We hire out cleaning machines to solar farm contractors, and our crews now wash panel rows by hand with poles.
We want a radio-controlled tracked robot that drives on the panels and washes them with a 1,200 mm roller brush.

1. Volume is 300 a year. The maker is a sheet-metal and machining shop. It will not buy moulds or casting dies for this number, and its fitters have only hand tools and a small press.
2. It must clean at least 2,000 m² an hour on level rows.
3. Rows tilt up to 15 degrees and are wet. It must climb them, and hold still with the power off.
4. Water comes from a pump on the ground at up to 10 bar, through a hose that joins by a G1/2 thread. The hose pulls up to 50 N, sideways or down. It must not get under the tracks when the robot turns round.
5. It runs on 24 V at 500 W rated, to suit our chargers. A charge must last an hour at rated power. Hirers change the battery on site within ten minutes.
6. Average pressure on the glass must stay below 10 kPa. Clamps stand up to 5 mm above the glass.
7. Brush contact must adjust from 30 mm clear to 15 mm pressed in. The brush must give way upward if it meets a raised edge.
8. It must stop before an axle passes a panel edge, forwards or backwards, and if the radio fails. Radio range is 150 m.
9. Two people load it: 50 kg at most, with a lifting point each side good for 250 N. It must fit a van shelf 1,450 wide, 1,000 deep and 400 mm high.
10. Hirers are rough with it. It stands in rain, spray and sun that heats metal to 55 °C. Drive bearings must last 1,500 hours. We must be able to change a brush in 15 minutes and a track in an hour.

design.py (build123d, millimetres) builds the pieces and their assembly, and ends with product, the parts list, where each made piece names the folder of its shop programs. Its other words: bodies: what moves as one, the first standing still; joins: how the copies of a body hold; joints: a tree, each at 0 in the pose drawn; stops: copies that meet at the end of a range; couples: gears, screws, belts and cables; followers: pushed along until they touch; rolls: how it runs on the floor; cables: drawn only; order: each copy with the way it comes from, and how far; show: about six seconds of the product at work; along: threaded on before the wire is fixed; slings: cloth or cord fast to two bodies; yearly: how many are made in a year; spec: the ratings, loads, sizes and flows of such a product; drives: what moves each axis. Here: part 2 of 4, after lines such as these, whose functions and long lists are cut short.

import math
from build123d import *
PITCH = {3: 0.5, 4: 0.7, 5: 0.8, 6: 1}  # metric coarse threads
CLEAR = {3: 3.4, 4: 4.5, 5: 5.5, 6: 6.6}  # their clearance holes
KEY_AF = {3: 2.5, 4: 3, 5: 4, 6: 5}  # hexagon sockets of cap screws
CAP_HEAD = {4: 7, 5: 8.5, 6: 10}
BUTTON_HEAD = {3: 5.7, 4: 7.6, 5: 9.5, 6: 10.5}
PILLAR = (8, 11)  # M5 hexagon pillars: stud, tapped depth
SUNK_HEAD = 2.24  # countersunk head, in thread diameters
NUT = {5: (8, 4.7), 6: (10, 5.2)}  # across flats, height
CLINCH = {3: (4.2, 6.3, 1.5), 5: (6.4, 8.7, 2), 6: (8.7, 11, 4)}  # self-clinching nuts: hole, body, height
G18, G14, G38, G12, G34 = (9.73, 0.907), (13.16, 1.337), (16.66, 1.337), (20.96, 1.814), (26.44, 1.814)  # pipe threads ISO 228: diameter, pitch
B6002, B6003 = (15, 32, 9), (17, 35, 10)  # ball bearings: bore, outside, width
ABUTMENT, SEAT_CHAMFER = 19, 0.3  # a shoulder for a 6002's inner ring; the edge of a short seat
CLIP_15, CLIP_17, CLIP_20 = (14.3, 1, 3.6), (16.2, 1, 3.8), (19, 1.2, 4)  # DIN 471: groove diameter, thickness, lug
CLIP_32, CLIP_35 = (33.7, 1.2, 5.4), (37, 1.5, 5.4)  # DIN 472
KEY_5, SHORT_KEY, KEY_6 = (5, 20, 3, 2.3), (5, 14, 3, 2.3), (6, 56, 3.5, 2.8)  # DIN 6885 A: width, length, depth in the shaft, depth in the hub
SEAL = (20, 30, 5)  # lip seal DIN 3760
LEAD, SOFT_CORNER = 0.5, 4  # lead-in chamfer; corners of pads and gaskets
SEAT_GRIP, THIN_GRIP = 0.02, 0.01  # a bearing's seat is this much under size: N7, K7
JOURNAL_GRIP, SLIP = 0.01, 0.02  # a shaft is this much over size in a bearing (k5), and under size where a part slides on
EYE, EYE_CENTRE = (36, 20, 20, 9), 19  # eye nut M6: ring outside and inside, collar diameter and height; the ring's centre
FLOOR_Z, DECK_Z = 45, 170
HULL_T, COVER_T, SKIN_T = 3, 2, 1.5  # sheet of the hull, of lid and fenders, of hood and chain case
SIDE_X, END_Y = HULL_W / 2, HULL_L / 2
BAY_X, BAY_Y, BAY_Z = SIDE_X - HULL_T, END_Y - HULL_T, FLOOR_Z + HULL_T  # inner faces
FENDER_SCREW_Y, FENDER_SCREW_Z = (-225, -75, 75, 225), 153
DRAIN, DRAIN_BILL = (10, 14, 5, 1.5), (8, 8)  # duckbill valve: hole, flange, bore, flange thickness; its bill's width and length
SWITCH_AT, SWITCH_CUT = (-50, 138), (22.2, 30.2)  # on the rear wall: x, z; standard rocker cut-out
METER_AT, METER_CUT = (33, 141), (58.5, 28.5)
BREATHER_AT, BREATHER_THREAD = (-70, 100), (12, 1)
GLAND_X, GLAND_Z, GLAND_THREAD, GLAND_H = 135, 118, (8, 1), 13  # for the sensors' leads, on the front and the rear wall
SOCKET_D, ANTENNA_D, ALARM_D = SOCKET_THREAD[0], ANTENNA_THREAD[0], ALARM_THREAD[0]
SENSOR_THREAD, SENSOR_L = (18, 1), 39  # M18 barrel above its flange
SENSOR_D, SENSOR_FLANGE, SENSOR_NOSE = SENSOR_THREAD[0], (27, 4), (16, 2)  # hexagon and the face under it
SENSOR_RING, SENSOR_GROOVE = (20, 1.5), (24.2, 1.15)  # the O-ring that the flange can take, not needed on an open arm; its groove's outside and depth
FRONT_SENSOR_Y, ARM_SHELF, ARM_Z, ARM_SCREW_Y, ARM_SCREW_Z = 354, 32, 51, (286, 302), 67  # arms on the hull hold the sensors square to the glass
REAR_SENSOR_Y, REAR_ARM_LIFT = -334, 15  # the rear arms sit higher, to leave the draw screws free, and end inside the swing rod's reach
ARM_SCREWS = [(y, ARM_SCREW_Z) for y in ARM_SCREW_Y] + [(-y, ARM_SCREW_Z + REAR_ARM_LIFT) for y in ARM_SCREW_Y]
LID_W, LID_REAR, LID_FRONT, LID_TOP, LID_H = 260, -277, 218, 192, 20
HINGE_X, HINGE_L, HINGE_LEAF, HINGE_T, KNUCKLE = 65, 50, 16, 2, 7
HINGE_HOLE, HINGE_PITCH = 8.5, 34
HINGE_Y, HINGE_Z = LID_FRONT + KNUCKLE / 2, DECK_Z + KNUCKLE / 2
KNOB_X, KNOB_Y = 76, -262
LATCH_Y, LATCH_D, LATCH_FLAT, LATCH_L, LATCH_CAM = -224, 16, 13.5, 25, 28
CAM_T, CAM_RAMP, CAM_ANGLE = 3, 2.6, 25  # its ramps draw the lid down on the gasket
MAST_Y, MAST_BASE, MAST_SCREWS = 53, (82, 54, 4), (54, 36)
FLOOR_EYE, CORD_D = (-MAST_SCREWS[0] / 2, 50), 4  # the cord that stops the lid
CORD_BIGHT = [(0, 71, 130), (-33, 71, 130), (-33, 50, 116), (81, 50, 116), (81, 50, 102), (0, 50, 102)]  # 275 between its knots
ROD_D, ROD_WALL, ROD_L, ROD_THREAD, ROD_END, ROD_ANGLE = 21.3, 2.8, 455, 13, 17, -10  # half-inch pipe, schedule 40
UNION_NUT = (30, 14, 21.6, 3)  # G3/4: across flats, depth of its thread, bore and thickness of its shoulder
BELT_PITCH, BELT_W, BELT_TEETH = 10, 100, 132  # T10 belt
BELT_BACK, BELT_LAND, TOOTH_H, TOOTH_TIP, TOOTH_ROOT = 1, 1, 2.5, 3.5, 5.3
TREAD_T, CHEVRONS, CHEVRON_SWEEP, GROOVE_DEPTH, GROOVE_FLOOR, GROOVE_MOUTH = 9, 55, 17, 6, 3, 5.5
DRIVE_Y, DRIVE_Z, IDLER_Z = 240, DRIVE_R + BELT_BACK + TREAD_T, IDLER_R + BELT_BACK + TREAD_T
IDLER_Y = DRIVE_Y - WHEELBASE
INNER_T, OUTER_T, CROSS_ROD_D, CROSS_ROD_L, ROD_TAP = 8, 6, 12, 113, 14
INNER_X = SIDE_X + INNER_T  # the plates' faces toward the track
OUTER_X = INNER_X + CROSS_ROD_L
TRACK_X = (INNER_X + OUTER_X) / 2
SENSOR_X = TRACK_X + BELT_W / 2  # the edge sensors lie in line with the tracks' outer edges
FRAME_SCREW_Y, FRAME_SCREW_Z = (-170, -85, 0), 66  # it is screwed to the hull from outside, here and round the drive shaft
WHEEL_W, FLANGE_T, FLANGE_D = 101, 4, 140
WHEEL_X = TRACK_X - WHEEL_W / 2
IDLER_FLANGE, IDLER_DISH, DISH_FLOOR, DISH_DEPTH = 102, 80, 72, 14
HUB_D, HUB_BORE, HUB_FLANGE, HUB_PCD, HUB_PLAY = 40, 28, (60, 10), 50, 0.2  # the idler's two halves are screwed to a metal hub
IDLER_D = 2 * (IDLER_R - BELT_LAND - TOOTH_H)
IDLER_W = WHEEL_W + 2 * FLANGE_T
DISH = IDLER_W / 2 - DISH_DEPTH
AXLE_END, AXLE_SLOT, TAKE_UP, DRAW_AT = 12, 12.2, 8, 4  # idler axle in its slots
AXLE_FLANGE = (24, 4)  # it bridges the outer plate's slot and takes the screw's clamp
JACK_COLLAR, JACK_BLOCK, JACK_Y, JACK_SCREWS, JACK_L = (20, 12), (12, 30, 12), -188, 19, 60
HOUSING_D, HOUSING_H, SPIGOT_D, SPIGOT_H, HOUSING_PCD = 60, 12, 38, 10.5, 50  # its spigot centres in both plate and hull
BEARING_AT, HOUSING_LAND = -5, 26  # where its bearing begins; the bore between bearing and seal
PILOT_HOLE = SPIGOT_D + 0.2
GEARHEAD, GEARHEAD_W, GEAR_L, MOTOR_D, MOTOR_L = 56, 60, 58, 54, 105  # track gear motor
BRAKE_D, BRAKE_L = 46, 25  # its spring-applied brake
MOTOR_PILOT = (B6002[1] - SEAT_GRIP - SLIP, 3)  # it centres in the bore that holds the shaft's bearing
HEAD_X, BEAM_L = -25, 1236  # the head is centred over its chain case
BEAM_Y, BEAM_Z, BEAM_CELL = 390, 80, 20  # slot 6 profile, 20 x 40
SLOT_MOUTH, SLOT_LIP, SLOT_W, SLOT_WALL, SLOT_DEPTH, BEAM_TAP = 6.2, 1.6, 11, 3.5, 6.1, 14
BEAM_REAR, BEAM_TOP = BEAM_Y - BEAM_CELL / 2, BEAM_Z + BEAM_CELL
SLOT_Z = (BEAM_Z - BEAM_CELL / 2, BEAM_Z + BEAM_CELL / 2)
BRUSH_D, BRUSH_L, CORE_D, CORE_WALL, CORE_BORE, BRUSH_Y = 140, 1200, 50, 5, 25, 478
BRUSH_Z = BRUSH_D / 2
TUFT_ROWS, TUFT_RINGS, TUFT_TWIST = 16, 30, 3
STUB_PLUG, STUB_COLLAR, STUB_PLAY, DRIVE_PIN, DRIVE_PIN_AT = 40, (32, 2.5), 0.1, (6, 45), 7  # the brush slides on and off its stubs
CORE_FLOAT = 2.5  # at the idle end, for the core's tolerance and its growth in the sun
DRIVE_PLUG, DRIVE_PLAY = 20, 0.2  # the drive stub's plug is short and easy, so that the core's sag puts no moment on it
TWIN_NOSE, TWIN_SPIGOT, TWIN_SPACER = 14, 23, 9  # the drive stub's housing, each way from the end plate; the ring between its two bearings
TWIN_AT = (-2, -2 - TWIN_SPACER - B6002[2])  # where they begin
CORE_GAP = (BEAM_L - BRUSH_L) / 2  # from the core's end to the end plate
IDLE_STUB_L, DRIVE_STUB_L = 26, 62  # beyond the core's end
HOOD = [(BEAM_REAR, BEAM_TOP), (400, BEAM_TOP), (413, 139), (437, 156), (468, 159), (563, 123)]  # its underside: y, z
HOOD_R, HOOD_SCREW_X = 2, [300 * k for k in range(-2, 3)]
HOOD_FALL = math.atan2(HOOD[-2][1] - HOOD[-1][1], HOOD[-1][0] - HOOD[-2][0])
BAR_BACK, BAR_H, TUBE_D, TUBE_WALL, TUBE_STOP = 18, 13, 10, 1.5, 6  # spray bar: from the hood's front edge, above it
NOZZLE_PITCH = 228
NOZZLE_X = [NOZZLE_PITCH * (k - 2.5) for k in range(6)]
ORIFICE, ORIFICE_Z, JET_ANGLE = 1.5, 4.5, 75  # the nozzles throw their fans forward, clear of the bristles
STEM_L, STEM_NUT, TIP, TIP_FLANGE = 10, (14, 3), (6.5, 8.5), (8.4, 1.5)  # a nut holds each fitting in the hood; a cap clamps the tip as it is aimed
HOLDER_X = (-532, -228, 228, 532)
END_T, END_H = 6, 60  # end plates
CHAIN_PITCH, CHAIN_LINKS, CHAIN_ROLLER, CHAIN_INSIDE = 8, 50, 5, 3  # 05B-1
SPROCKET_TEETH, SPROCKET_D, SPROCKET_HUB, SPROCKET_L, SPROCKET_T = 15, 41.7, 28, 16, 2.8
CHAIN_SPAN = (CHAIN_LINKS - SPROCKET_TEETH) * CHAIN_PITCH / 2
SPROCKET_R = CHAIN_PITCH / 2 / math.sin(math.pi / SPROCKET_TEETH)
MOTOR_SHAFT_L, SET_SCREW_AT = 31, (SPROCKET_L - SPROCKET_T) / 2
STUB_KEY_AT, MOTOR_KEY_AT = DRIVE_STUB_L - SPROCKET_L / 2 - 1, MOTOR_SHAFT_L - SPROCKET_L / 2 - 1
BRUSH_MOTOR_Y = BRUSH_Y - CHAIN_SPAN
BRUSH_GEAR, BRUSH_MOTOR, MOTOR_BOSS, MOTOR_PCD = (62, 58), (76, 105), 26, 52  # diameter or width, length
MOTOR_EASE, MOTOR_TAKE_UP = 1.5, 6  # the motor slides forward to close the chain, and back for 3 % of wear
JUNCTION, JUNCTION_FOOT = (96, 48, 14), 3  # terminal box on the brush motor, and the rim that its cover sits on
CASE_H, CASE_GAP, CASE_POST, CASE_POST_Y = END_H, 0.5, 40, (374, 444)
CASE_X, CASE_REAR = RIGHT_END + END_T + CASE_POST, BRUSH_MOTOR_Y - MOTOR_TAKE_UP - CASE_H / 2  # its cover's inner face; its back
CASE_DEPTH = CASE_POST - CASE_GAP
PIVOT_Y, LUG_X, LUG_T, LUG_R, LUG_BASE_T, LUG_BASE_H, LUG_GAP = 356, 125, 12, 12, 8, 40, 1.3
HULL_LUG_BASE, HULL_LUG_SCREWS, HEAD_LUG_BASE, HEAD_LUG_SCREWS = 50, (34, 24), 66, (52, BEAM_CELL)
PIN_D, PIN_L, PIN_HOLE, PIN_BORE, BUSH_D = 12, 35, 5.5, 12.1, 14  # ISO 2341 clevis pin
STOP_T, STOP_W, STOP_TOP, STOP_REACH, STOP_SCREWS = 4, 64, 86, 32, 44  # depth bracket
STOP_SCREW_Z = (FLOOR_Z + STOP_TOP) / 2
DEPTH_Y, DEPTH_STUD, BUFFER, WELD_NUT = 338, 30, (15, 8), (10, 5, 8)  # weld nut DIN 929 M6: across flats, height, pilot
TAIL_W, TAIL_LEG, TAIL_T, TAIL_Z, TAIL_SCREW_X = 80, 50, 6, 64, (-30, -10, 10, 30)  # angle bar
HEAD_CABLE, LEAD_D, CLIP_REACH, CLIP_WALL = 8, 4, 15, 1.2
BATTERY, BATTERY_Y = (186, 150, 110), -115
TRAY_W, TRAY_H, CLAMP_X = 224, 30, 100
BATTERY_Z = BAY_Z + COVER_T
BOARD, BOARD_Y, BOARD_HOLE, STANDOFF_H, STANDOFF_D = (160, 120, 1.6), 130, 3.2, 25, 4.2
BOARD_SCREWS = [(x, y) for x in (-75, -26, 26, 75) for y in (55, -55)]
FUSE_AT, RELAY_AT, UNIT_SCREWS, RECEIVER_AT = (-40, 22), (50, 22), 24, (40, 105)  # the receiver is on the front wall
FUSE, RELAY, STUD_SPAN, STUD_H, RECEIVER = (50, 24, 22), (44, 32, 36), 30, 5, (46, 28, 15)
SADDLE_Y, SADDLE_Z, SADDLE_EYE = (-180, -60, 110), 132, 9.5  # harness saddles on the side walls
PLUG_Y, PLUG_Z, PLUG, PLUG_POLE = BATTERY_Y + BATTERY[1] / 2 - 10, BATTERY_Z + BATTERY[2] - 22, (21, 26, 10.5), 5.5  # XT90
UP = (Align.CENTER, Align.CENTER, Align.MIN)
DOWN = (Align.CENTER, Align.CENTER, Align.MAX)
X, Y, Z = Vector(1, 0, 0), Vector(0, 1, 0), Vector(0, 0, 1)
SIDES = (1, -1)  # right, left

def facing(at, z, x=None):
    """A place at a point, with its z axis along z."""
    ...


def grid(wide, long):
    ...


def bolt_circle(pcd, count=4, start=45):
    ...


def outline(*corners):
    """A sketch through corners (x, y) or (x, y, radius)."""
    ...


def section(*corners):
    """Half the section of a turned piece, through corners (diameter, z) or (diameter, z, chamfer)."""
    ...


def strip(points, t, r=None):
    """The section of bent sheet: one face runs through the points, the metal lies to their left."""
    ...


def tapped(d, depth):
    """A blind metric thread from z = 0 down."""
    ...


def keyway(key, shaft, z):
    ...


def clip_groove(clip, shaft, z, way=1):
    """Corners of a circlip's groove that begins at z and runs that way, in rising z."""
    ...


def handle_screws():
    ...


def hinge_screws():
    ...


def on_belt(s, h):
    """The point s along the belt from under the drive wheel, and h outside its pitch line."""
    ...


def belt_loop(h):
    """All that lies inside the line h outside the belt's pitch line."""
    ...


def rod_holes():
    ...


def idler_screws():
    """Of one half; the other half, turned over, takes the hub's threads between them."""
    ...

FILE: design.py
def make_idler():
    """Half of the wheel; z = 0 is the track's middle. The outer half goes in after the track."""
    end, bore, recess, floor = IDLER_W / 2, HUB_D + HUB_PLAY, HUB_FLANGE[0] + 1, HUB_FLANGE[1] / 2
    with BuildPart() as idler:
        revolve(section((bore, floor, LEAD), (bore, DISH), (DISH_FLOOR, DISH), (IDLER_DISH, end), (IDLER_FLANGE, end, 1), (IDLER_FLANGE, end - FLANGE_T),
                        (IDLER_D, end - FLANGE_T), (IDLER_D, HUB_PLAY, 1), (recess, HUB_PLAY), (recess, floor)))
        with Locations(*idler_screws()):
            Hole(CLEAR[5] / 2)
    return idler.part


def make_idler_hub():
    """It keeps its grip on the two 6002 bearings in the sun's heat."""
    seat, shoulder, (flange, thick) = B6002[1] - SEAT_GRIP, DISH - B6002[2], HUB_FLANGE
    half = [(HUB_BORE, shoulder), (seat, shoulder), (seat, DISH, LEAD), (HUB_D, DISH, LEAD), (HUB_D, thick / 2), (flange, thick / 2, LEAD)]
    with BuildPart() as hub:
        revolve(section(*half, *[(d, -z, *rest) for d, z, *rest in half[::-1]]))
        with Locations(*bolt_circle(HUB_PCD, 6, 30)):
            Hole(5 / 2)  # M5
    return hub.part


def make_idler_axle():
    """Its flange is clamped to the outer plate, and its inner end slides in the inner plate; z = 0 is the track's middle."""
    d, shoulder, (flange, thick) = B6002[0] - SLIP, CROSS_ROD_L / 2, AXLE_FLANGE
    inner, outer = LEAD - shoulder - INNER_T, shoulder + OUTER_T - LEAD
    with BuildPart() as axle:
        revolve(section((0, inner), (AXLE_END, inner, LEAD), (AXLE_END, -shoulder), (d, -shoulder, LEAD), *clip_groove(CLIP_15, d, -DISH, -1),
                        (d, DISH), (ABUTMENT, DISH), (ABUTMENT, shoulder - thick), (flange, shoulder - thick), (flange, shoulder, LEAD),
                        (AXLE_END, shoulder), (AXLE_END, outer, LEAD), (0, outer)))
        with Locations((0, 0, outer)):
            add(tapped(6, ROD_TAP), mode=Mode.SUBTRACT)
        with Locations(facing((0, 0, -shoulder - DRAW_AT), X)):
            Hole(4 / 2)  # M4 for the draw screw
    return axle.part


def make_axle_collar():
    d, high = JACK_COLLAR
    with BuildPart() as collar:
        revolve(section((CLEAR[6], 0), (d, 0), (d, high, 1), (CAP_HEAD[6] + 1, high), (CAP_HEAD[6] + 1, high / 2), (CLEAR[6], high / 2)))
    return collar.part


def make_jack_block():
    with BuildPart() as block:
        Box(*JACK_BLOCK, align=UP)
        with Locations((0, 0, JACK_BLOCK[2])), GridLocations(0, JACK_SCREWS, 1, 2):
            CounterBoreHole(CLEAR[4] / 2, (CAP_HEAD[4] + 1) / 2, JACK_BLOCK[2] / 2)
        with Locations(facing((0, 0, JACK_BLOCK[2] / 2), X)):
            Hole(5 / 2)  # M5 for the jack screw
    return block.part


# ================================================================ brush head
def lug(wide, screws, reach, bore):
    """A tongue on a screwed base. z = 0 is the base's back, the pin runs along x."""
    with BuildPart() as piece:
        with BuildSketch(Plane.YZ):
            with Locations((0, reach)):
                Circle(LUG_R)
            Rectangle(2 * LUG_R, reach, align=(Align.CENTER, Align.MIN))
        extrude(amount=LUG_T / 2, both=True)
        with Locations(*[facing((s * LUG_T / 2, 0, reach), X * s) for s in SIDES]):
            CounterSinkHole(bore / 2, bore / 2 + LEAD, LUG_T, 90)
        Box(wide, LUG_BASE_H, LUG_BASE_T, align=UP)
        with Locations(*grid(*screws)):
            Hole(CLEAR[5] / 2)
    return piece.part


def make_hull_lug():
    return lug(HULL_LUG_BASE, HULL_LUG_SCREWS, PIVOT_Y - END_Y, BUSH_D)


def make_head_lug():
    return lug(HEAD_LUG_BASE, HEAD_LUG_SCREWS, BEAM_REAR - PIVOT_Y, PIN_BORE)


def make_depth_bracket():
    """Carries the depth screw above the tail and the buffer below it; y = 0 is the hull's front."""
    with BuildPart() as bracket:
        extrude(Plane.YZ * strip([(STOP_REACH, STOP_TOP), (0, STOP_TOP), (0, FLOOR_Z), (STOP_REACH, FLOOR_Z)], STOP_T), STOP_W / 2, both=True)
        with Locations(*[facing((s * STOP_SCREWS / 2, STOP_T, STOP_SCREW_Z), Y) for s in SIDES]):
            Hole(CLEAR[5] / 2, STOP_T)
        for d, z in ((WELD_NUT[2], STOP_TOP), (4, FLOOR_Z + STOP_T)):  # the weld nut's pilot, and M4
            with Locations((0, DEPTH_Y - END_Y, z)):
                Hole(d / 2, STOP_T)
    return bracket.part


def make_tail():
    """The head's weight presses it up against the depth screw. The angle's corner lies on the x axis."""
    with BuildPart() as tail:
        extrude(Plane.YZ * outline((0, 0), (TAIL_LEG, 0), (TAIL_LEG, TAIL_T), (TAIL_T, TAIL_T), (TAIL_T, TAIL_LEG), (0, TAIL_LEG)), TAIL_W / 2, both=True)
        with Locations(*[facing((x, TAIL_T, SLOT_Z[1] - TAIL_Z), Y) for x in TAIL_SCREW_X]):
            Hole(CLEAR[5] / 2, TAIL_T)
    return tail.part


def beam_section():
    """Slot 6 profile, 20 x 40, with its screw ports at the tap drill's size."""
    half, floor = BEAM_CELL / 2, SLOT_W / 2 - (SLOT_DEPTH - SLOT_WALL)
    slot = [(half + 1, SLOT_MOUTH / 2), (half - SLOT_LIP, SLOT_MOUTH / 2), (half - SLOT_LIP, SLOT_W / 2), (half - SLOT_WALL, SLOT_W / 2), (half - SLOT_DEPTH, floor)]
    void = [(8.2, 2.8), (5.8, 2.8), (2.5, 6.1)]
    void += [(-x, y) for x, y in void[::-1]]
    with BuildSketch() as profile:
        Rectangle(BEAM_CELL, 2 * BEAM_CELL)
        chamfer(profile.vertices(), 1)
        with Locations(*[Location((0, s * half), turn) for s in SIDES for turn in (0, 180, 90 * s)]):
            add(outline(*slot, *[(x, -y) for x, y in slot[::-1]]), mode=Mode.SUBTRACT)
        add(outline(*void, *[(x, -y) for x, y in void[::-1]]), mode=Mode.SUBTRACT)
        with GridLocations(0, BEAM_CELL, 1, 2):
            Circle((5 - PITCH[5]) / 2, mode=Mode.SUBTRACT)
    return profile.sketch


def make_beam():
    with BuildPart() as beam:
        extrude(Plane.YZ * beam_section(), BEAM_L / 2, both=True)
        with Locations(*[facing((s * BEAM_L / 2, 0, z - BEAM_Z), X * s) for s in SIDES for z in SLOT_Z]):
            Cylinder(5 / 2, BEAM_TAP, align=DOWN, mode=Mode.SUBTRACT)  # M5
    return beam.part


def on_hood(x, above=0):
    """A place on the hood's front facet, under the spray bar; x from the head's middle."""
    slope, normal = Vector(0, math.cos(HOOD_FALL), -math.sin(HOOD_FALL)), Vector(0, math.sin(HOOD_FALL), math.cos(HOOD_FALL))
    return facing(Vector(x, *HOOD[-1]) - slope * BAR_BACK + normal * (SKIN_T + above), normal)


def make_hood():
    with BuildPart() as hood:
        extrude(Plane.YZ * strip(HOOD, SKIN_T, HOOD_R), BEAM_L / 2, both=True)
        with Locations(*[(x, BEAM_Y, BEAM_TOP + SKIN_T) for x in HOOD_SCREW_X]):
            Hole(CLEAR[5] / 2, 2 * SKIN_T)
        with Locations(*[on_hood(x) for x in NOZZLE_X]):
            Hole(10 / 2, 2 * SKIN_T)  # clears G1/8
        with Locations(*[on_hood(x) for x in HOLDER_X]):
            Hole(CLEAR[4] / 2, 2 * SKIN_T)
    return hood.part


def spray_tube(span):
    with BuildPart() as tube:
        with BuildSketch(Plane.YZ):
            Circle(TUBE_D / 2)
            Circle(TUBE_D / 2 - TUBE_WALL, mode=Mode.SUBTRACT)
        extrude(amount=span / 2 - TUBE_STOP, both=True)
    return tube.part


def make_long_tube():
    return spray_tube(NOZZLE_PITCH)


def make_short_tube():
    return spray_tube(NOZZLE_PITCH / 2)


def end_plate(rear):
    """What both end plates have: the beam's screws, and the pilot and M5 threads of a bearing housing."""
    low, high = BRUSH_Z - END_H / 2, BRUSH_Z + END_H / 2
    with BuildSketch() as plate:
        add(outline((rear, low, 4), (BRUSH_Y, low), (BRUSH_Y, high), (rear, high, 4)))
        with Locations(*[(BEAM_Y, z) for z in SLOT_Z]):
            Circle(CLEAR[5] / 2, mode=Mode.SUBTRACT)
        with Locations((BRUSH_Y, BRUSH_Z)):
            Circle(END_H / 2)
            Circle(PILOT_HOLE / 2, mode=Mode.SUBTRACT)
            with Locations(*bolt_circle(HOUSING_PCD)):
                Circle(5 / 2, mode=Mode.SUBTRACT)
    return plate.sketch


def make_idle_end_plate():
    with BuildPart() as plate:
        extrude(end_plate(BEAM_REAR - 2), END_T)
    return plate.part


def make_drive_end_plate():
    slide = MOTOR_EASE + MOTOR_TAKE_UP
    with BuildPart() as plate:
        with BuildSketch():
            add(end_plate(CASE_REAR))
            with Locations((BRUSH_MOTOR_Y + MOTOR_EASE - slide / 2, BRUSH_Z)):  # the motor slides to tension the chain
                SlotCenterToCenter(slide, MOTOR_BOSS + 0.2, mode=Mode.SUBTRACT)
                with Locations(*bolt_circle(MOTOR_PCD)):
                    SlotCenterToCenter(slide, CLEAR[5], mode=Mode.SUBTRACT)
            with Locations(*[(y, BRUSH_Z) for y in CASE_POST_Y]):
                Circle(5 / 2, mode=Mode.SUBTRACT)  # M5
        extrude(amount=END_T)
    return plate.part


def make_chain_case():
    """The cover, bent round to close the back. x runs forward from the brush's axis, and z = 0 is its outer face."""
    rear, inside = CASE_REAR - BRUSH_Y, CASE_H - 2 * SKIN_T
    with BuildPart() as case:
        with BuildSketch():
            Circle(CASE_H / 2)
            Rectangle(-rear - 3 * SKIN_T, CASE_H, align=(Align.MAX, Align.CENTER))
            with Locations(*[(y - BRUSH_Y, 0) for y in CASE_POST_Y]):
                Circle(CLEAR[5] / 2, mode=Mode.SUBTRACT)
        extrude(amount=SKIN_T)
        extrude(Plane.XZ * strip([(rear, SKIN_T + CASE_DEPTH), (rear, 0), (rear + 3 * SKIN_T, 0)], SKIN_T), inside / 2, both=True)
    return case.part


def make_case_band():
    """Top, round nose and floor of the chain case, welded to its cover; the origin lies on the brush's axis."""
    with BuildPart() as band:
        with BuildSketch():
            for r, mode in ((CASE_H / 2, Mode.ADD), (CASE_H / 2 - SKIN_T, Mode.SUBTRACT)):
                Circle(r, mode=mode)
                Rectangle(BRUSH_Y - CASE_REAR, 2 * r, align=(Align.MAX, Align.CENTER), mode=mode)
        extrude(amount=CASE_DEPTH)
    return band.part


def make_drive_housing():
    """Two 6002 bearings go in from the spigot and carry the chain's pull; a lip seal faces the brush. z = 0 seats on the end plate."""
    seat, shoulder, floor = B6002[1] - THIN_GRIP, TWIN_AT[0] + B6002[2], TWIN_NOSE - SEAL[2]
    with BuildPart() as housing:
        revolve(section((seat, -TWIN_SPIGOT, SEAT_CHAMFER), (SPIGOT_D, -TWIN_SPIGOT, LEAD), (SPIGOT_D, 0), (HOUSING_D, 0, LEAD), (HOUSING_D, HOUSING_H, LEAD),
                        (SPIGOT_D, HOUSING_H), (SPIGOT_D, TWIN_NOSE, LEAD), (SEAL[1], TWIN_NOSE, LEAD), (SEAL[1], floor), (HOUSING_LAND, floor), (HOUSING_LAND, shoulder),
                        (seat, shoulder), *clip_groove(CLIP_32, seat, TWIN_AT[1], -1)[::-1]))
        with Locations(*bolt_circle(HOUSING_PCD)):
            Hole(CLEAR[5] / 2)
    return housing.part


def make_stub_spacer():
    """Between the inner rings of the drive stub's bearings."""
    return ring(B6002[0] + 0.2, ABUTMENT, TWIN_SPACER)


def stub(plug_l, play, gap, shoulder, clip, end):
    """Stays in its housing; the brush core slides over its plug and ends on z = 0, this gap short of the collar. end: the corners beyond its circlip."""
    plug, (collar, thick), seat = CORE_BORE - play, STUB_COLLAR, B6002[0] + JOURNAL_GRIP
    with BuildPart() as shaft:
        revolve(section((0, -plug_l), (plug, -plug_l, 1), (plug, gap), (collar, gap), (collar, gap + thick, LEAD), (SEAL[0], gap + thick),
                        (SEAL[0], shoulder, LEAD), (seat, shoulder), *clip_groove(CLIP_15, seat, clip), *end, (0, end[-1][1])))
        with Locations(facing((0, 0, -DRIVE_PIN_AT), X)):
            Hole(DRIVE_PIN[0] / 2)  # H7
    return shaft.part


def make_idle_stub():
    clip = CORE_GAP - BEARING_AT
    return stub(STUB_PLUG, STUB_PLAY, CORE_FLOAT, clip - B6002[2], clip, [(B6002[0] + JOURNAL_GRIP, IDLE_STUB_L, LEAD)])


def make_drive_stub():
    d, shoulder, clip = B6002[0], CORE_GAP - TWIN_AT[0] - B6002[2], CORE_GAP - TWIN_AT[1]
    end = [(d + JOURNAL_GRIP, clip + 2), (d - SLIP, clip + 4), (d - SLIP, DRIVE_STUB_L, LEAD)]
    with BuildPart() as shaft:
        add(stub(DRIVE_PLUG, DRIVE_PLAY, 0, shoulder, clip, end))
        add(keyway(SHORT_KEY, d, STUB_KEY_AT), mode=Mode.SUBTRACT)
    return shaft.part


# ================================================================ standard parts
def screw(head, d, length, key, top):
    """A screw with a hexagon socket; head: the corners of its head from the axis outward."""
    with BuildPart() as part:
        revolve(section(*head, (d, -length, 0.6 * PITCH[d]), (0, -length)))
        with BuildSketch(Plane.XY.offset(top)):
            RegularPolygon(key / 2, 6, major_radius=False)
        extrude(amount=-0.45 * d, mode=Mode.SUBTRACT)
    return part.part


def cap_screw(d, length):
    return screw([(0, d), (CAP_HEAD[d], d, 0.1 * d), (CAP_HEAD[d], 0), (d, 0)], d, length, KEY_AF[d], d)


def button_screw(d, length):
    head, high = BUTTON_HEAD[d], 0.55 * d
    dome = [(0, high), (0.45 * head, high), (0.72 * head, 0.72 * high), (0.9 * head, 0.4 * high), (head, 0.15 * high), (head, 0), (d, 0)]
    return screw(dome, d, length, 0.63 * d, high)


def sunk_screw(d, length):
    return screw([(0, 0), (SUNK_HEAD * d, 0), (d, -(SUNK_HEAD - 1) * d / 2)], d, length, 0.63 * d, 0)


def set_screw(d, length):
    return screw([(0, 0), (d, 0)], d, length, d / 2, 0)


def hexagon(flats, high, bore=0):
    with BuildPart() as part:
        with BuildSketch():
            RegularPolygon(flats / 2, 6, major_radius=False)
            if bore:
                Circle(bore / 2, mode=Mode.SUBTRACT)
        extrude(amount=high)
    return part.part


def ring(bore, d, high):
    with BuildPart() as part:
        revolve(section((bore, 0), (d, 0), (d, high), (bore, high)))
    return part.part


def hex_bolt(d, length):
    with BuildPart() as bolt:
        add(hexagon(NUT[d][0], 0.7 * d))
        revolve(section((0, 0), (d, 0), (d, -length, 0.6 * PITCH[d]), (0, -length)))
    return bolt.part


def plain_nut(d):
    return hexagon(*NUT[d], d)


def clinch_nut(d):
    shank, body, high = CLINCH[d]
    with BuildPart() as nut:
        revolve(section((d, -0.9), (shank, -0.9), (shank, 0), (body, 0), (body, high), (d, high)))
    return nut.part


def make_weld_nut():
    flats, high, pilot = WELD_NUT
    with BuildPart() as nut:
        add(hexagon(flats, high))
        Cylinder(pilot / 2 - 0.05, 0.7, align=DOWN)
        Hole(6 / 2)
    return nut.part


def make_eye_nut():
    outside, bore, collar, high = EYE
    with BuildPart() as nut:
        with Locations(facing((0, 0, EYE_CENTRE), Y)):
            Torus((outside + bore) / 4, (outside - bore) / 4)
        Cylinder(collar / 2, high, align=UP)
        Cylinder(6 / 2, outside / 2, align=UP, mode=Mode.SUBTRACT)
    return nut.part


def grommet(size):
    """Without a bore it is a blanking plug."""
    hole, flange, bore, lip = size
    with BuildPart() as part:
        revolve(section((bore, -lip), (flange, -lip, 1), (flange, 0), (hole, 0), (hole, HULL_T), (hole + 1.6, HULL_T), (hole - 1, HULL_T + lip), (bore, HULL_T + lip)))
    return part.part


def make_drain_valve():
    """Its bill hangs under the floor: it lets water out, and shuts against spray."""
    (wide, long), top = DRAIN_BILL, -DRAIN[3]
    with BuildPart() as valve:
        add(grommet(DRAIN))
        extrude(Plane.YZ * outline((-wide / 2 + 0.5, top), (-0.8, top - long), (0.8, top - long), (wide / 2 - 0.5, top)), wide / 2, both=True)
        extrude(Plane.YZ * outline((-DRAIN[2] / 2, top), (0, top - long + 1), (DRAIN[2] / 2, top)), wide / 2 - 1, both=True, mode=Mode.SUBTRACT)
    return valve.part


def make_hammer_nut():
    """M5, for slot 6; its shoulders bear on z = 0, the slot runs along x."""
    with BuildPart() as nut:
        half = [(2.9, 1.3), (2.9, 0), (5, 0), (5, -2.1), (4, -3.1)]
        extrude(Plane.YZ * outline(*half, *[(-y, z) for y, z in half[::-1]]), 2.9, both=True)
        Hole(5 / 2)
    return nut.part


def hex_post(length):
    """M5 male-female standoff."""
    with BuildPart() as post:
        add(hexagon(8, length))
        Cylinder(5 / 2, PILLAR[0], align=DOWN)
        with Locations((0, 0, length)):
            Cylinder(5 / 2, PILLAR[1], align=DOWN, mode=Mode.SUBTRACT)
    return post.part


def star_grip(d, hub, high):
    with BuildPart() as grip:
        with BuildSketch(Plane.XY.offset(high / 2)) as star:
            Circle(d / 2)
            with PolarLocations(0.56 * d, 7):
                Circle(0.15 * d, mode=Mode.SUBTRACT)
            fillet(star.vertices(), 0.06 * d)
        extrude(amount=high / 2)
        chamfer(grip.edges().group_by(Axis.Z)[-1], 0.03 * d)
        Cylinder(hub / 2, high / 2, align=UP)
    return grip.part


def star_knob(d, thread, stud):
    with BuildPart() as knob:
        add(star_grip(d, 0.46 * d, round(0.63 * d)))
        revolve(section((0, 0), (thread, 0), (thread, -stud, 0.6 * PITCH[thread]), (0, -stud)))
    return knob.part


def raceway(size, play=0):
    """Corners of the face between a bearing's rings, in rising z; the balls, which hold the rings together, are drawn as a ridge."""
    split, wide = size[0] + 0.32 * (size[1] - size[0]) + 2 * play, size[2]
    low, high = wide / 3 - play, 2 * wide / 3 + play
    return [(split, 8 * play), (split, low), (split + 2, low), (split + 2, high), (split, high), (split, wide - 8 * play)]


def inner_ring(size):
    with BuildPart() as part:
        revolve(section((size[0], 0, 0.3), *raceway(size), (size[0], size[2], 0.3)))
    return part.part


def outer_ring(size, snap_ring=None):
    _, d, wide = size
    rim = [(d, snap_ring[1]), (snap_ring[0], snap_ring[1]), (snap_ring[0], snap_ring[2]), (d, snap_ring[2])] if snap_ring else []
    with BuildPart() as part:
        revolve(section((d - 5, 0.4), (d - 5, 0), (d, 0, 0.3), *rim, (d, wide, 0.3), (d - 5, wide), (d - 5, wide - 0.4), *raceway(size, 0.05)[::-1]))
    return part.part


def circlip(size, way=1):
    """For a shaft, or with way = -1 for a bore."""
    r, (_, thick, lug_h) = size[0] / 2, size
    with BuildPart() as clip:
        with BuildSketch():
            Circle(r + 0.6 * lug_h * (way > 0))
            Circle(r - 0.6 * lug_h * (way < 0), mode=Mode.SUBTRACT)
            with Locations(*[(s * 3.2, -math.sqrt((r + way * (lug_h / 2 + 0.05)) ** 2 - 3.2**2)) for s in SIDES]):
                Circle(lug_h / 2)
                Circle(lug_h / 4.5, mode=Mode.SUBTRACT)
            Rectangle(2.4, 2 * r, align=(Align.CENTER, Align.MAX), mode=Mode.SUBTRACT)
        extrude(amount=thick)
    return clip.part


def parallel_key(size):
    with BuildPart() as key:
        with BuildSketch():
            SlotOverall(size[1], size[0])
        extrude(amount=size[0])
    return key.part


def make_lip_seal():
    bore, d, wide = SEAL
    with BuildPart() as seal:
        revolve(section((bore + 1, 0), (d, 0, 0.4), (d, wide, 0.4), (d - 2.6, wide), (d - 2.6, 1.6), (bore + 3.6, 1.6), (bore + 3.6, wide - 1), (bore + 1, wide - 1), (bore, wide - 2), (bore, wide - 2.6)))
    return seal.part


def o_ring(size):
    with BuildPart() as seal:
        Torus(sum(size) / 2, size[1] / 2)
    return seal.part


def make_rod_nut():
    """G3/4 union nut; its shoulder bears on z = 0, and its thread runs toward -z."""
    flats, deep, bore, thick = UNION_NUT
    corners = flats / math.cos(math.radians(30))
    with BuildPart() as nut:
        revolve(section((G34[0], 0), (G34[0], -deep), (flats, -deep), (corners + 1, 1.6 - deep), (corners + 1, thick - 1.6), (flats, thick), (bore, thick), (bore, 0)))
        with BuildSketch():
            RegularPolygon(flats / 2, 6, major_radius=False)
        extrude(amount=deep, both=True, mode=Mode.INTERSECT)
    return nut.part


def make_drive_pin():
    d, length = DRIVE_PIN
    with BuildPart() as pin:
        revolve(section((0, 0), (d, 0, 0.6), (d, length, 0.6), (0, length)))
    return pin.part


def make_pivot_pin():
    with BuildPart() as pin:
        revolve(section((0, 4), (20, 4, 1.6), (20, 0), (PIN_D, 0), (PIN_D, 3 - PIN_L), (PIN_D - 2.4, -PIN_L), (0, -PIN_L)))
        with Locations(facing((0, 0, PIN_HOLE - PIN_L), X)):
            Hole(3.2 / 2)
    return pin.part


def make_r_clip():
    """2.5 wire; its straight leg lies along x in the pin's cross hole."""
    grip, loop, bend, y = PIN_D / 2 + 1.3, 6, 5, 8
    x = math.sqrt((grip + bend) ** 2 - y**2)
    back = -x - math.sqrt((bend + loop) ** 2 - (y - loop) ** 2)
    f, g = loop / (loop + bend), grip / (grip + bend)
    with BuildPart() as clip:
        with BuildLine() as wire:
            Line((17, 0), (back, 0))
            a = TangentArc((back, 0), (back + f * (-x - back), loop + f * (y - loop)), tangent=(-1, 0))
            b = TangentArc(a @ 1, (-g * x, g * y), tangent=a % 1)
            c = TangentArc(b @ 1, (g * x, g * y), tangent=b % 1)
            TangentArc(c @ 1, (x + 0.77 * bend, y - 0.64 * bend), tangent=c % 1)
        with BuildSketch(Plane((17, 0, 0), z_dir=-X)):
            Circle(2.5 / 2)
        sweep(path=wire.line)
    return clip.part


def make_pivot_bush():
    with BuildPart() as bush:
        revolve(section((PIN_D + 0.06, 1, 0.3), (20, 1), (20, 0), (BUSH_D, 0), (BUSH_D, -11, LEAD), (PIN_D + 0.06, -11)))
    return bush.part


def make_buffer():
    with BuildPart() as buffer:
        Cylinder(BUFFER[0] / 2, BUFFER[1], align=UP)
        Cylinder(4 / 2, 6, align=DOWN)
    return buffer.part


def hinge_leaf(knuckles, side):
    """The pin runs along x; the leaf points to +y and its back faces side * z."""
    with BuildPart() as leaf:
        with Locations((0, KNUCKLE / 2 + 0.3, side * (KNUCKLE - HINGE_T) / 2)):
            Box(HINGE_L, HINGE_LEAF - KNUCKLE / 2 - 0.3, HINGE_T, align=(Align.CENTER, Align.MIN, Align.CENTER))
        for x, wide in knuckles:
            with Locations((x, KNUCKLE / 2, side * (KNUCKLE - HINGE_T) / 2)):
                Box(wide, KNUCKLE, HINGE_T)
            with Locations(facing((x, 0, 0), X)):
                Cylinder(KNUCKLE / 2, wide)
        with Locations(*[facing((s * HINGE_PITCH / 2, HINGE_HOLE, side * (KNUCKLE / 2 - HINGE_T)), Z * -side) for s in SIDES]):
            CounterSinkHole(CLEAR[3] / 2, 3 * SUNK_HEAD / 2, counter_sink_angle=90)
    return leaf.part


def make_hinge_deck_leaf():
    with BuildPart() as leaf:
        add(hinge_leaf([(s * HINGE_L / 3, HINGE_L / 3) for s in SIDES], -1))
        Cylinder(1.5, HINGE_L, rotation=(0, 90, 0))
    return leaf.part


def make_hinge_lid_leaf():
    with BuildPart() as leaf:
        add(hinge_leaf([(0, HINGE_L / 3 - 0.2)], 1))
        Cylinder(1.53, HINGE_L, rotation=(0, 90, 0), mode=Mode.SUBTRACT)
    return leaf.part


def make_latch_barrel():
    with BuildPart() as barrel:
        Cylinder(LATCH_D / 2, LATCH_L, align=DOWN)
        Box(LATCH_FLAT, LATCH_D, 2 * LATCH_L, mode=Mode.INTERSECT)
        revolve(section((0, 0), (20, 0), (20, 4, 1), (0, 4)))
        Hole(10.1 / 2)
    return barrel.part

def make_latch_grip():
    with BuildPart() as grip:
        with Locations((0, 0, 4.1)):
            add(star_grip(27, 13, 12))
            Cylinder(10 / 2, LATCH_L + 4.3, align=DOWN)
        with Locations((0, 0, -LATCH_L - 0.2)):
            Box(7, 7, CAM_T - 0.2, align=DOWN)  # square for the cam
            Cylinder(4 / 2, 2 * 8, mode=Mode.SUBTRACT)
    return grip.part


def make_latch_cam():
    """Drawn locked, it points to -y."""
    with BuildPart() as cam:
        with BuildSketch():
            with Locations((0, 6.5)):
                RectangleRounded(13, LATCH_CAM + 6.5, 4, align=(Align.CENTER, Align.MAX))
            Rectangle(7, 7, mode=Mode.SUBTRACT)
        extrude(amount=-CAM_T)
        with Locations(*[Location((s * 6.5, -LATCH_CAM, -CAM_RAMP), (0, s * CAM_ANGLE, 0)) for s in SIDES]):  # ramps
            Box(14, 24, CAM_T, align=UP, mode=Mode.SUBTRACT)
    return cam.part


# ================================================================ bought units
def make_track_belt():
    tooth = [(-TOOTH_ROOT / 2, 0), (-TOOTH_TIP / 2, TOOTH_H), (TOOTH_TIP / 2, TOOTH_H), (TOOTH_ROOT / 2, 0)]
    inside = [on_belt(k * BELT_PITCH + u, -BELT_LAND - h) for k in range(BELT_TEETH) for u, h in tooth]
    with BuildPart() as belt:
        extrude(Face(belt_loop(BELT_BACK).wire(), [Wire.make_polygon(inside)]), BELT_W / 2, both=True)
    return belt.part


def chevron_groove(k):
    """The groove behind one chevron, with drafted flanks."""
    top = BELT_BACK + TREAD_T
    flanks = [(-GROOVE_FLOOR / 2, top - GROOVE_DEPTH), (GROOVE_FLOOR / 2, top - GROOVE_DEPTH), (GROOVE_MOUTH / 2, top + 1), (-GROOVE_MOUTH / 2, top + 1)]
    wires = []
    for across in (-1, -0.5, 0, 0.5, 1):
        s = (k + 0.25) * BELT_PITCH * BELT_TEETH / CHEVRONS + abs(across) * CHEVRON_SWEEP
        wires.append(Wire.make_polygon([(*on_belt(s + u, h), across * (BELT_W / 2 + 1)) for u, h in flanks]))
    return Solid.make_loft(wires, ruled=True)


def make_tread():
    with BuildPart() as tread:
        extrude(belt_loop(BELT_BACK + TREAD_T), BELT_W / 2, both=True)
        extrude(belt_loop(BELT_BACK), BELT_W / 2, both=True, mode=Mode.SUBTRACT)
        add([chevron_groove(k) for k in range(CHEVRONS)], mode=Mode.SUBTRACT)
    return tread.part


def make_track_motor():
    """Right-angle gearhead with its flange on z = 0; planetary stages, motor and brake run toward -x."""
    with BuildPart() as motor:
        Box(GEARHEAD, GEARHEAD, GEARHEAD_W, align=DOWN)
        chamfer(motor.edges(), 3)
        add(turned_unit((MOTOR_PILOT[0], 0), (*MOTOR_PILOT, LEAD)))
        with Locations(facing((-GEARHEAD / 2, 0, -GEARHEAD_W / 2), -X)):
            back = GEAR_L + MOTOR_L
            add(turned_unit((GEARHEAD - 4, 0), (GEARHEAD - 4, 2), (GEARHEAD, 2), (GEARHEAD, GEAR_L, LEAD), (MOTOR_D, GEAR_L), (MOTOR_D, back, 2),
                            (BRAKE_D, back), (BRAKE_D, back + BRAKE_L, 1), (12, back + BRAKE_L), (12, back + BRAKE_L + 5)))
        with Locations(*bolt_circle(HOUSING_PCD)):
            Cylinder(5 / 2, 13, align=DOWN, mode=Mode.SUBTRACT)
        Cylinder(25.1 / 2, 2 * 48, mode=Mode.SUBTRACT)
    return motor.part


def make_track_motor_output():
    with BuildPart() as sleeve:
        Cylinder(25 / 2, 47.9, align=DOWN)
        Hole(B6002[0] / 2)
        Box(B6002[0] / 2 + KEY_5[3], KEY_5[0], 2 * 48, align=(Align.MIN, Align.CENTER, Align.CENTER), mode=Mode.SUBTRACT)
    return sleeve.part


def make_brush_motor():
    """Planetary gearhead with its flange on z = 0, finned motor behind it, terminal box toward +y."""
    (d, gear), (side, long) = BRUSH_GEAR, BRUSH_MOTOR
    with BuildPart() as motor:
        Cylinder(d / 2, gear, align=DOWN)
        Cylinder(MOTOR_BOSS / 2, 3, align=UP)
        with BuildSketch(Plane.XY.offset(-gear)):
            RectangleRounded(side, side, 12)
            with PolarLocations(side / 2, 3, 180, 180, endpoint=True), GridLocations(0, 9, 1, 5):
                Rectangle(6, 4, mode=Mode.SUBTRACT)
        extrude(amount=-long)
        with BuildSketch(Plane((0, side / 2, -gear - long / 2), x_dir=Z, z_dir=Y)):
            RectangleRounded(*JUNCTION[:2], 5)
        extrude(amount=JUNCTION[2])
        fillet(motor.edges().group_by(Axis.Y)[-1], 2)
        with BuildSketch(Plane((0, side / 2, -gear - long / 2), x_dir=Z, z_dir=Y)):
            RectangleRounded(JUNCTION[0] + 4, JUNCTION[1] + 4, 7)
        extrude(amount=JUNCTION_FOOT)
        with Locations((0, side / 2 + JUNCTION[2] / 2, -gear - (long + JUNCTION[0]) / 2)):
            Cylinder(6, 12, align=DOWN)  # cable gland
        with Locations(*bolt_circle(MOTOR_PCD)):
            Cylinder(5 / 2, 12, align=DOWN, mode=Mode.SUBTRACT)
        Cylinder(B6002[0] / 2 + 0.05, 2 * 20, mode=Mode.SUBTRACT)
    return motor.part


def make_brush_motor_shaft():
    with BuildPart() as shaft:
        revolve(section((0, -19.9), (B6002[0], -19.9), (B6002[0], MOTOR_SHAFT_L, LEAD), (0, MOTOR_SHAFT_L)))
        add(keyway(SHORT_KEY, B6002[0], MOTOR_KEY_AT), mode=Mode.SUBTRACT)
    return shaft.part


def make_sprocket():
    """The hub's end lies on z = 0, a tooth gap and the keyway point to +x."""
    low, r, bore, seat = SPROCKET_L - SPROCKET_T, SPROCKET_R, B6002[0], CHAIN_ROLLER / 2 + 0.06
    with BuildPart() as sprocket:
        revolve(section((bore, 0), (SPROCKET_HUB, 0, LEAD), (SPROCKET_HUB, low), (34, low), (SPROCKET_D, low + 0.7), (SPROCKET_D, SPROCKET_L - 0.7), (34, SPROCKET_L), (bore, SPROCKET_L)))
        with BuildSketch(mode=Mode.PRIVATE) as gap:
            with BuildLine():
                ThreePointArc((r - 0.4 * seat, 0.92 * seat), (r - seat, 0), (r - 0.4 * seat, -0.92 * seat))
                Polyline((r - 0.4 * seat, -0.92 * seat), (r + 0.7 * seat, -1.4 * seat), (r + 0.7 * seat, 1.4 * seat), (r - 0.4 * seat, 0.92 * seat))
            make_face()
        with BuildSketch(Plane.XY.offset(low)):
            with PolarLocations(0, SPROCKET_TEETH):
                add(gap.sketch)
        extrude(amount=SPROCKET_T, mode=Mode.SUBTRACT)
        Box(bore / 2 + KEY_5[3], KEY_5[0], SPROCKET_L, align=(Align.MIN, Align.CENTER, Align.MIN), mode=Mode.SUBTRACT)
        with Locations(facing((0, 0, SET_SCREW_AT), X), facing((0, 0, SET_SCREW_AT), Y)):
            Cylinder(5 / 2, SPROCKET_HUB, align=UP, mode=Mode.SUBTRACT)  # M5 set screws
    return sprocket.part


def make_chain():
    """Round a sprocket at the origin and one at x = CHAIN_SPAN."""
    run, wrap, pins = CHAIN_SPAN / CHAIN_PITCH, SPROCKET_TEETH / 2, []
    for k in range(CHAIN_LINKS):
        half, s = divmod(k, run + wrap)
        p = Vector(min(s, run) * CHAIN_PITCH - CHAIN_SPAN / 2, 0) + Vector(0, SPROCKET_R).rotate(Axis.Z, -max(s - run, 0) * 360 / SPROCKET_TEETH)
        pins.append(p * (1 - 2 * half) + X * CHAIN_SPAN / 2)
    links = [Location((p + q) / 2, math.degrees(math.atan2((q - p).Y, (q - p).X))) for p, q in zip(pins, pins[1:] + pins[:1])]
    with BuildPart() as chain:
        for some, z, high in ((links[::2], CHAIN_INSIDE / 2, 7.1), (links[1::2], CHAIN_INSIDE / 2 + 0.95, 6.2)):
            with BuildSketch(Plane.XY.offset(z), Plane.XY.offset(-z - 0.85)):
                with Locations(*some):
                    SlotCenterToCenter(CHAIN_PITCH, high)
            extrude(amount=0.85)
        with Locations(*pins):
            Cylinder(CHAIN_ROLLER / 2, CHAIN_INSIDE)
            Cylinder(2.3 / 2, 8)
    return chain.part


def make_brush_core():
    with BuildPart() as core:
        Cylinder(CORE_D / 2, BRUSH_L)
        Hole(CORE_BORE / 2)
        Cylinder(CORE_D / 2 - CORE_WALL, BRUSH_L - 2 * STUB_PLUG, mode=Mode.SUBTRACT)  # hollow between its end plugs
        with Locations((0, 0, BRUSH_L / 2), (0, 0, -BRUSH_L / 2)):  # drive slots
            Box(CORE_D - 3, DRIVE_PIN[0] + 0.1, 2 * (DRIVE_PIN_AT + 6), mode=Mode.SUBTRACT)
    return core.part


def make_bristles():
    """Spiral rows of nylon tufts, each drawn as one solid wedge."""
    step, r, tip = BRUSH_L / TUFT_RINGS, CORE_D / 2 + 1, math.sqrt(BRUSH_D**2 / 4 - 8**2)
    star = [Vector(*p).rotate(Axis.Z, 360 * k / TUFT_ROWS) for k in range(TUFT_ROWS) for p in ((r, -2.5), (tip, -8), (tip, 8), (r, 2.5))]
    with BuildPart() as tufts:
        with BuildSketch():
            Polygon(*star, align=None)
            Circle(CORE_D / 2, mode=Mode.SUBTRACT)
        extrude(amount=step / 2 - 0.5, both=True)
    return Part(Compound([tufts.solid().moved(Location((0, 0, (k + 0.5) * step - BRUSH_L / 2), k * TUFT_TWIST)) for k in range(TUFT_RINGS)]).wrapped)


def push_in(ways, stem):
    """Body of a push-in fitting for 10 mm tube, with a socket along each way, and a G1/8 stem that seats on z = 0."""
    with BuildPart() as body:
        with Locations((0, 0, BAR_H)):
            Box(12, 12, 12)
            Cylinder(7.5, 15)
        sockets = [facing((0, 0, BAR_H), way) for way in ways]
        with Locations(*sockets):
            add(turned_unit((17, 0), (17, 20), (13, 20), (13, 21.5), (16, 21.5), (16, 23.5)))  # socket and release collar
        if stem:
            add(hexagon(14, 4))
            Cylinder(6, BAR_H, align=UP)
            Cylinder(G18[0] / 2, STEM_L, align=DOWN)
            Cylinder(2.5, 2 * BAR_H + 4, mode=Mode.SUBTRACT)
        with Locations(*sockets):
            Cylinder(3.5, 20, align=UP, mode=Mode.SUBTRACT)
        with Locations(*[place * Pos(Z=TUBE_STOP) for place in sockets]):
            Cylinder(TUBE_D / 2 - 0.045, 20, align=UP, mode=Mode.SUBTRACT)  # seal and collet bite the tube
    return body.part


def make_nozzle():
    """Deflector tip. Its flange seats on z = 0 and it throws its fan toward -y."""
    back, reach, lip = ORIFICE, 7, ORIFICE_Z + 1.4
    with BuildPart() as nozzle:
        revolve(section((0, 0), (TIP_FLANGE[0], 0), TIP_FLANGE, (TIP[0], TIP_FLANGE[1]), (*TIP, LEAD), (0, TIP[1])))
        Cylinder(ORIFICE / 2, ORIFICE_Z, align=UP, mode=Mode.SUBTRACT)
        notch = outline((back, ORIFICE_Z), (back, lip), (back - reach, lip + reach / math.tan(math.radians(JET_ANGLE))), (back - reach, ORIFICE_Z))
        extrude(Plane.YZ * notch, reach, both=True, mode=Mode.SUBTRACT)
    return nozzle.part


def make_nozzle_cap():
    """G1/8 union nut; its shoulder bears on the tip's flange, which begins on z = 0."""
    low, shoulder = SKIN_T + STEM_NUT[1] + LEAD - STEM_L, TIP_FLANGE[1]
    with BuildPart() as cap:
        with Locations((0, 0, low)):
            add(hexagon(STEM_NUT[0], shoulder - low, G18[0]))
        with Locations((0, 0, shoulder)):
            add(hexagon(STEM_NUT[0], shoulder, TIP[0] + 0.1))
    return cap.part


def make_tube_holder():
    with BuildPart() as holder:
        with BuildSketch(Plane.YZ):
            with Locations((0, BAR_H)):
                Circle(8)
            Rectangle(14, BAR_H, align=(Align.CENTER, Align.MIN))
            with Locations((0, BAR_H)):
                Circle(TUBE_D / 2 + 0.1, mode=Mode.SUBTRACT)
        extrude(amount=6, both=True)
        Cylinder(4 / 2, 6.5, align=UP, mode=Mode.SUBTRACT)
    return holder.part


def make_outlet_fitting():
    with BuildPart() as fitting:
        revolve(section((7.5, -7), (G14[0], -7, 0.8), (G14[0], 0), (16.8, 0), (16.8, 21, 0.6), (14, 21), (14, 24), (TUBE_D + 0.2, 24), (TUBE_D + 0.2, 3), (7.5, 3)))
        add(hexagon(17, 5.5, 12))
    return fitting.part


def make_hose_tail():
    """G1/2 female to 13 mm hose; z = 0 is the pipe's end."""
    barbs = [corner for k in range(4) for corner in ((12.8, 12 + 6 * k), (14.3, 12 + 6 * k))]
    with BuildPart() as tail:
        with Locations((0, 0, -ROD_THREAD)):
            add(hexagon(26, ROD_THREAD, G12[0]))
        add(hexagon(26, 7, 10))
        revolve(section((10, 7), (12.8, 7), *barbs, (12.8, 36), (10, 36)))
    return tail.part


def make_cable_clip():
    """Nylon P-clip; its screw is at the origin, the cable runs along x."""
    r = HEAD_CABLE / 2 + CLIP_WALL
    with BuildPart() as clip:
        with BuildSketch(Plane.YZ):
            with Locations((CLIP_REACH, r)):
                Circle(r)
            with Locations((CLIP_REACH, 0)):
                Rectangle(CLIP_REACH + 5, COVER_T, align=(Align.MAX, Align.MIN))
            with Locations((CLIP_REACH, r)):
                Circle(HEAD_CABLE / 2, mode=Mode.SUBTRACT)
        extrude(amount=6, both=True)
        Hole(5.3 / 2)
    return clip.part


def make_lid_cord():
    """Tied in the eyes under the lid and on the floor, it lies slack while the lid is shut."""
    loop = (EYE[0] - EYE[1]) / 4 + CORD_D / 2 + 0.3
    top, bottom = [(eye * Pos(Z=EYE_CENTRE + (EYE[0] + EYE[1]) / 4)).position for eye in EYES]
    knots = top - Z * (loop + 3), bottom + Z * (loop + 3)
    with BuildPart() as cord:
        with BuildLine():
            FilletPolyline(knots[0], *[(top.X + x, y, z) for x, y, z in CORD_BIGHT], knots[1], radius=1.5 * CORD_D)
        with BuildSketch(Plane(knots[0], z_dir=-Z)):
            Circle(CORD_D / 2)
        sweep()
        with Locations(*knots):
            Cylinder(CORD_D, 2 * CORD_D)
        with Locations(facing(top, X), facing(bottom, X)):
            Torus(loop, CORD_D / 2)
    return cord.part


def make_harness_saddle():
    with BuildPart() as saddle:
        with BuildSketch(Plane.YZ):
            with Locations((0, SADDLE_EYE)):
                RectangleRounded(18, 17, 3)
                RectangleRounded(15, 14, 1.5, mode=Mode.SUBTRACT)
        extrude(amount=2.5, both=True)
        Box(20, 20, 2, align=UP)
    return saddle.part


def panel_body(bezel, cut, depth):
    """A snap-in housing: its bezel seats on z = 0, its barbs catch behind the wall."""
    with BuildPart() as body:
        with BuildSketch():
            RectangleRounded(*bezel[:2], 2)
        extrude(amount=bezel[2])
        Box(cut[0] - 0.2, cut[1] - 0.2, depth, align=DOWN)
        y = cut[1] / 2
        extrude(Plane.YZ * outline((y + 0.5, -HULL_T), (y - 0.1, -HULL_T - 5), (0.1 - y, -HULL_T - 5), (-y - 0.5, -HULL_T)), 4, both=True)
    return body.part


def make_switch_body():
    with BuildPart() as body:
        add(panel_body((32, 40, 3), SWITCH_CUT, 20))
        with Locations((0, 0, 3)):
            Box(20.4, 29, 2 * 8, mode=Mode.SUBTRACT)
        Cylinder(1.55, 24, rotation=(0, 90, 0), mode=Mode.SUBTRACT)
        with Locations((0, 0, -20)), GridLocations(11, 10, 2, 2):
            Box(6.3, 0.8, 9, align=DOWN)  # tabs
    return body.part


def make_switch_rocker():
    with BuildPart() as rocker:
        extrude(Plane.YZ * outline((-13, -2), (13, -2), (13, 5.5), (-13, 5.5)), 10, both=True)
        extrude(Plane.YZ * outline((-17, 5.5), (17, 5.5), (17, 10, 2), (0, 10.5), (-17, 14, 2)), 14, both=True)
        Cylinder(1.5, 21.6, rotation=(0, 90, 0))
    return rocker.part


def make_charge_meter():
    with BuildPart() as meter:
        add(panel_body((66, 36, 2.5), METER_CUT, 14))
        with Locations((0, 0, 2.5)):
            Box(52, 23, 1, mode=Mode.SUBTRACT)  # window
    return meter.part


def turned_unit(*corners):
    with BuildPart() as unit:
        revolve(section((0, corners[0][1]), *corners, (0, corners[-1][1])))
    return unit.part


def wall_unit(flats, high, *corners):
    """It screws into the front or the rear wall from outside, by a hexagon that seats on z = 0."""
    with BuildPart() as unit:
        add(turned_unit(*corners))
        add(hexagon(flats, high))
    return unit.part


def make_head_socket():
    return wall_unit(24, 3, (16, -16), (16, -6), (SOCKET_D, -6, LEAD), (SOCKET_D, 13))


def make_breather():
    return wall_unit(15, 3, (BREATHER_THREAD[0], -6, LEAD), (BREATHER_THREAD[0], 0), (14, 0), (14, 7, 1))


def make_gland():
    with BuildPart() as gland:
        add(wall_unit(11, 3, (GLAND_THREAD[0], -5, LEAD), (GLAND_THREAD[0], 0), (10, 0), (10, GLAND_H, 1.5)))
        Hole(LEAD_D / 2)
    return gland.part


def make_head_plug():
    with BuildPart() as plug:
        add(turned_unit((25, 4, 1), (25, 18, 1), (21, 18), (21, 32), (15, 37), (15, 43, 1)))
        Cylinder(SOCKET_D / 2, 13, align=UP, mode=Mode.SUBTRACT)
        with Locations((0, 0, 11)), PolarLocations(12.5, 18):
            Box(1, 1.5, 16, mode=Mode.SUBTRACT)  # grip
    return plug.part


def make_antenna():
    """Knuckled whip on a bulkhead stud along z; the whip stands toward +y."""
    with BuildPart() as antenna:
        add(wall_unit(11, 3, (ANTENNA_D, -11), (ANTENNA_D, 0), (10, 0), (10, 24, 1.5)))
        with Locations(facing((0, 0, 18), Y)):
            add(turned_unit((9, 0), (9, 25), (6.5, 88, 1.5)))
    return antenna.part


def make_alarm():
    return wall_unit(19, 4, (13, -34), (13, -14), (ALARM_D, -14), (ALARM_D, 0), (17, 0), (17, 10, 2))


def make_edge_sensor():
    """Its flange seats on z = 0 from below, with a groove for an O-ring, and it looks toward -z."""
    (flats, thick), (nose, long), (groove, deep) = SENSOR_FLANGE, SENSOR_NOSE, SENSOR_GROOVE
    with BuildPart() as sensor:
        add(turned_unit((nose, -thick - long, 1), (nose, -thick), (SENSOR_D, -thick), (SENSOR_D, SENSOR_L, 1), (8, SENSOR_L), (7, SENSOR_L + 5)))
        with Locations((0, 0, -thick)):
            add(hexagon(flats, thick))
        with Locations((0, 0, -deep)):
            add(ring(SENSOR_RING[0], groove, deep), mode=Mode.SUBTRACT)
    return sensor.part


def make_battery():
    with BuildPart() as pack:
        with BuildSketch():
            RectangleRounded(*BATTERY[:2], 6)
        extrude(amount=BATTERY[2])
        with Locations((0, 0, BATTERY[2])), GridLocations(0, 80, 1, 2):
            Box(90, 22, 30, mode=Mode.SUBTRACT)  # hand holds
        with Locations((0, PLUG_Y - BATTERY_Y, PLUG_Z - BATTERY_Z)):  # its socket
            Box(PLUG[0] - 0.06, PLUG[1], PLUG[2] - 0.06, align=(Align.CENTER, Align.MIN, Align.CENTER), mode=Mode.SUBTRACT)
    return pack.part


def make_battery_plug():
    with BuildPart() as plug:
        Box(*PLUG, align=(Align.CENTER, Align.MIN, Align.CENTER))
        with Locations(*[facing((s * PLUG_POLE, 0, 0), Y) for s in SIDES]):
            Hole(5.4 / 2)
    return plug.part


def floor_unit(size):
    """A block with two M4 inserts underneath and two terminal studs on top."""
    with BuildPart() as unit:
        with BuildSketch():
            RectangleRounded(*size[:2], 3)
        extrude(amount=size[2])
        with Locations((0, 0, size[2])), GridLocations(STUD_SPAN, 0, 2, 1):
            add(hexagon(9, STUD_H))
        with GridLocations(UNIT_SCREWS, 0, 2, 1):
            Cylinder(4 / 2, 9, align=UP, mode=Mode.SUBTRACT)
    return unit.part


def stuck_unit(size):
    """A block on an adhesive pad."""
    with BuildPart() as unit:
        with BuildSketch():
            RectangleRounded(*size[:2], 3)
        extrude(amount=size[2])
    return unit.part


# ================================================================ places
def each(piece, places):
    return [place * piece for place in places]


def spread(places, points, z=0):
    """The points (x, y) on each of the places."""
    return [place * Pos(x, y, z) for place in places for x, y in points]


def under(places, depth):
    """The same places seen from the far side of a wall."""
    return [place * Pos(Z=-depth) * Rot(X=180) for place in places]


def lifted(places, *heights):
    return [place * Pos(Z=z) for place in places for z in heights]


def across(x, *centres):
    """On each side, x from the middle, looking outward with x down, at each (y, z)."""
    return [facing((s * x, y, z), X * s, -Z) for s in SIDES for y, z in centres]


def flanks(x, thick=0):
    """The side elevation on each side, for a plate that begins x from the middle."""
    return [facing((s * (x + thick / 2) - thick / 2, 0, 0), X) for s in SIDES]


def front_wall(x, z):
    return facing((x, END_Y, z), Y, -X)


def rear_wall(x, z):
    return facing((x, -END_Y, z), -Y)


def beam_rear(x, z=SLOT_Z[1]):
    return facing((x, BEAM_REAR, z), -Y)


def spray_bar(stations, above=0):
    return [Pos(X=HEAD_X) * on_hood(x, above) for x in stations]


DRIVE, IDLER = (DRIVE_Y, DRIVE_Z), (IDLER_Y, IDLER_Z)
ROLLERS, SPACERS = rod_holes()[:4], rod_holes()[4:]
FENDER_BOLTS = across(SIDE_X + COVER_T, *[(y, FENDER_SCREW_Z) for y in FENDER_SCREW_Y])
FEET = spread([Pos(Z=DECK_Z)], handle_screws())
LID_POSTS = [Pos(s * KNOB_X, KNOB_Y, DECK_Z) for s in SIDES]
ARM_BOLTS = across(SIDE_X + HULL_T, *ARM_SCREWS)
REAR_ARM = Pos(Z=REAR_ARM_LIFT) * Rot(Z=180)
SENSORS = [Pos(s * SENSOR_X, y, z) for y, z in ((REAR_SENSOR_Y, ARM_Z + REAR_ARM_LIFT), (FRONT_SENSOR_Y, ARM_Z)) for s in SIDES]
GLANDS = [wall(s * GLAND_X, GLAND_Z) for wall in (front_wall, rear_wall) for s in SIDES]
HULL_LUGS = [front_wall(s * LUG_X, BEAM_Z) for s in SIDES]
LUG_BOLTS = spread(HULL_LUGS, grid(*HULL_LUG_SCREWS))
STOP_BOLTS = [front_wall(s * STOP_SCREWS / 2, STOP_SCREW_Z) for s in SIDES]
STANDOFFS = spread([Pos(0, BOARD_Y, FLOOR_Z)], BOARD_SCREWS)
FLOOR_UNITS = [Pos(*at, BAY_Z) for at in (FUSE_AT, RELAY_AT)]
BATTERY_POSTS = [Pos(s * CLAMP_X, BATTERY_Y, BATTERY_Z) for s in SIDES]
SHAFTS, HOUSINGS = across(0, DRIVE), across(INNER_X, DRIVE)
FLANGES = across(WHEEL_X + WHEEL_W, DRIVE), under(across(WHEEL_X, DRIVE), 0)
IDLERS = [facing((s * TRACK_X, *IDLER), X * s) for s in SIDES]
IDLER_HALVES = IDLERS + under(IDLERS, 0)
FRAME_BOLTS = across(INNER_X, *[(y, FRAME_SCREW_Z) for y in FRAME_SCREW_Y])
JACKS = [facing((s * (OUTER_X + OUTER_T), JACK_Y, IDLER_Z), X * s) for s in SIDES]
JACK_X = OUTER_X + OUTER_T + JACK_BLOCK[2] / 2
HINGES = [Pos(s * HINGE_X, HINGE_Y, HINGE_Z) for s in SIDES]
DECK_HINGE_BOLTS = [Pos(x, HINGE_Y + HINGE_HOLE, DECK_Z + HINGE_T) for x in hinge_screws()]
LID_HINGE_BOLTS = [facing((x, LID_FRONT + HINGE_T, HINGE_Z + HINGE_HOLE), Y) for x in hinge_screws()]
LATCH, MAST = Pos(0, LATCH_Y, LID_TOP), Pos(Y=MAST_Y)
CAM = LATCH * Pos(Z=-LATCH_L - 0.2)
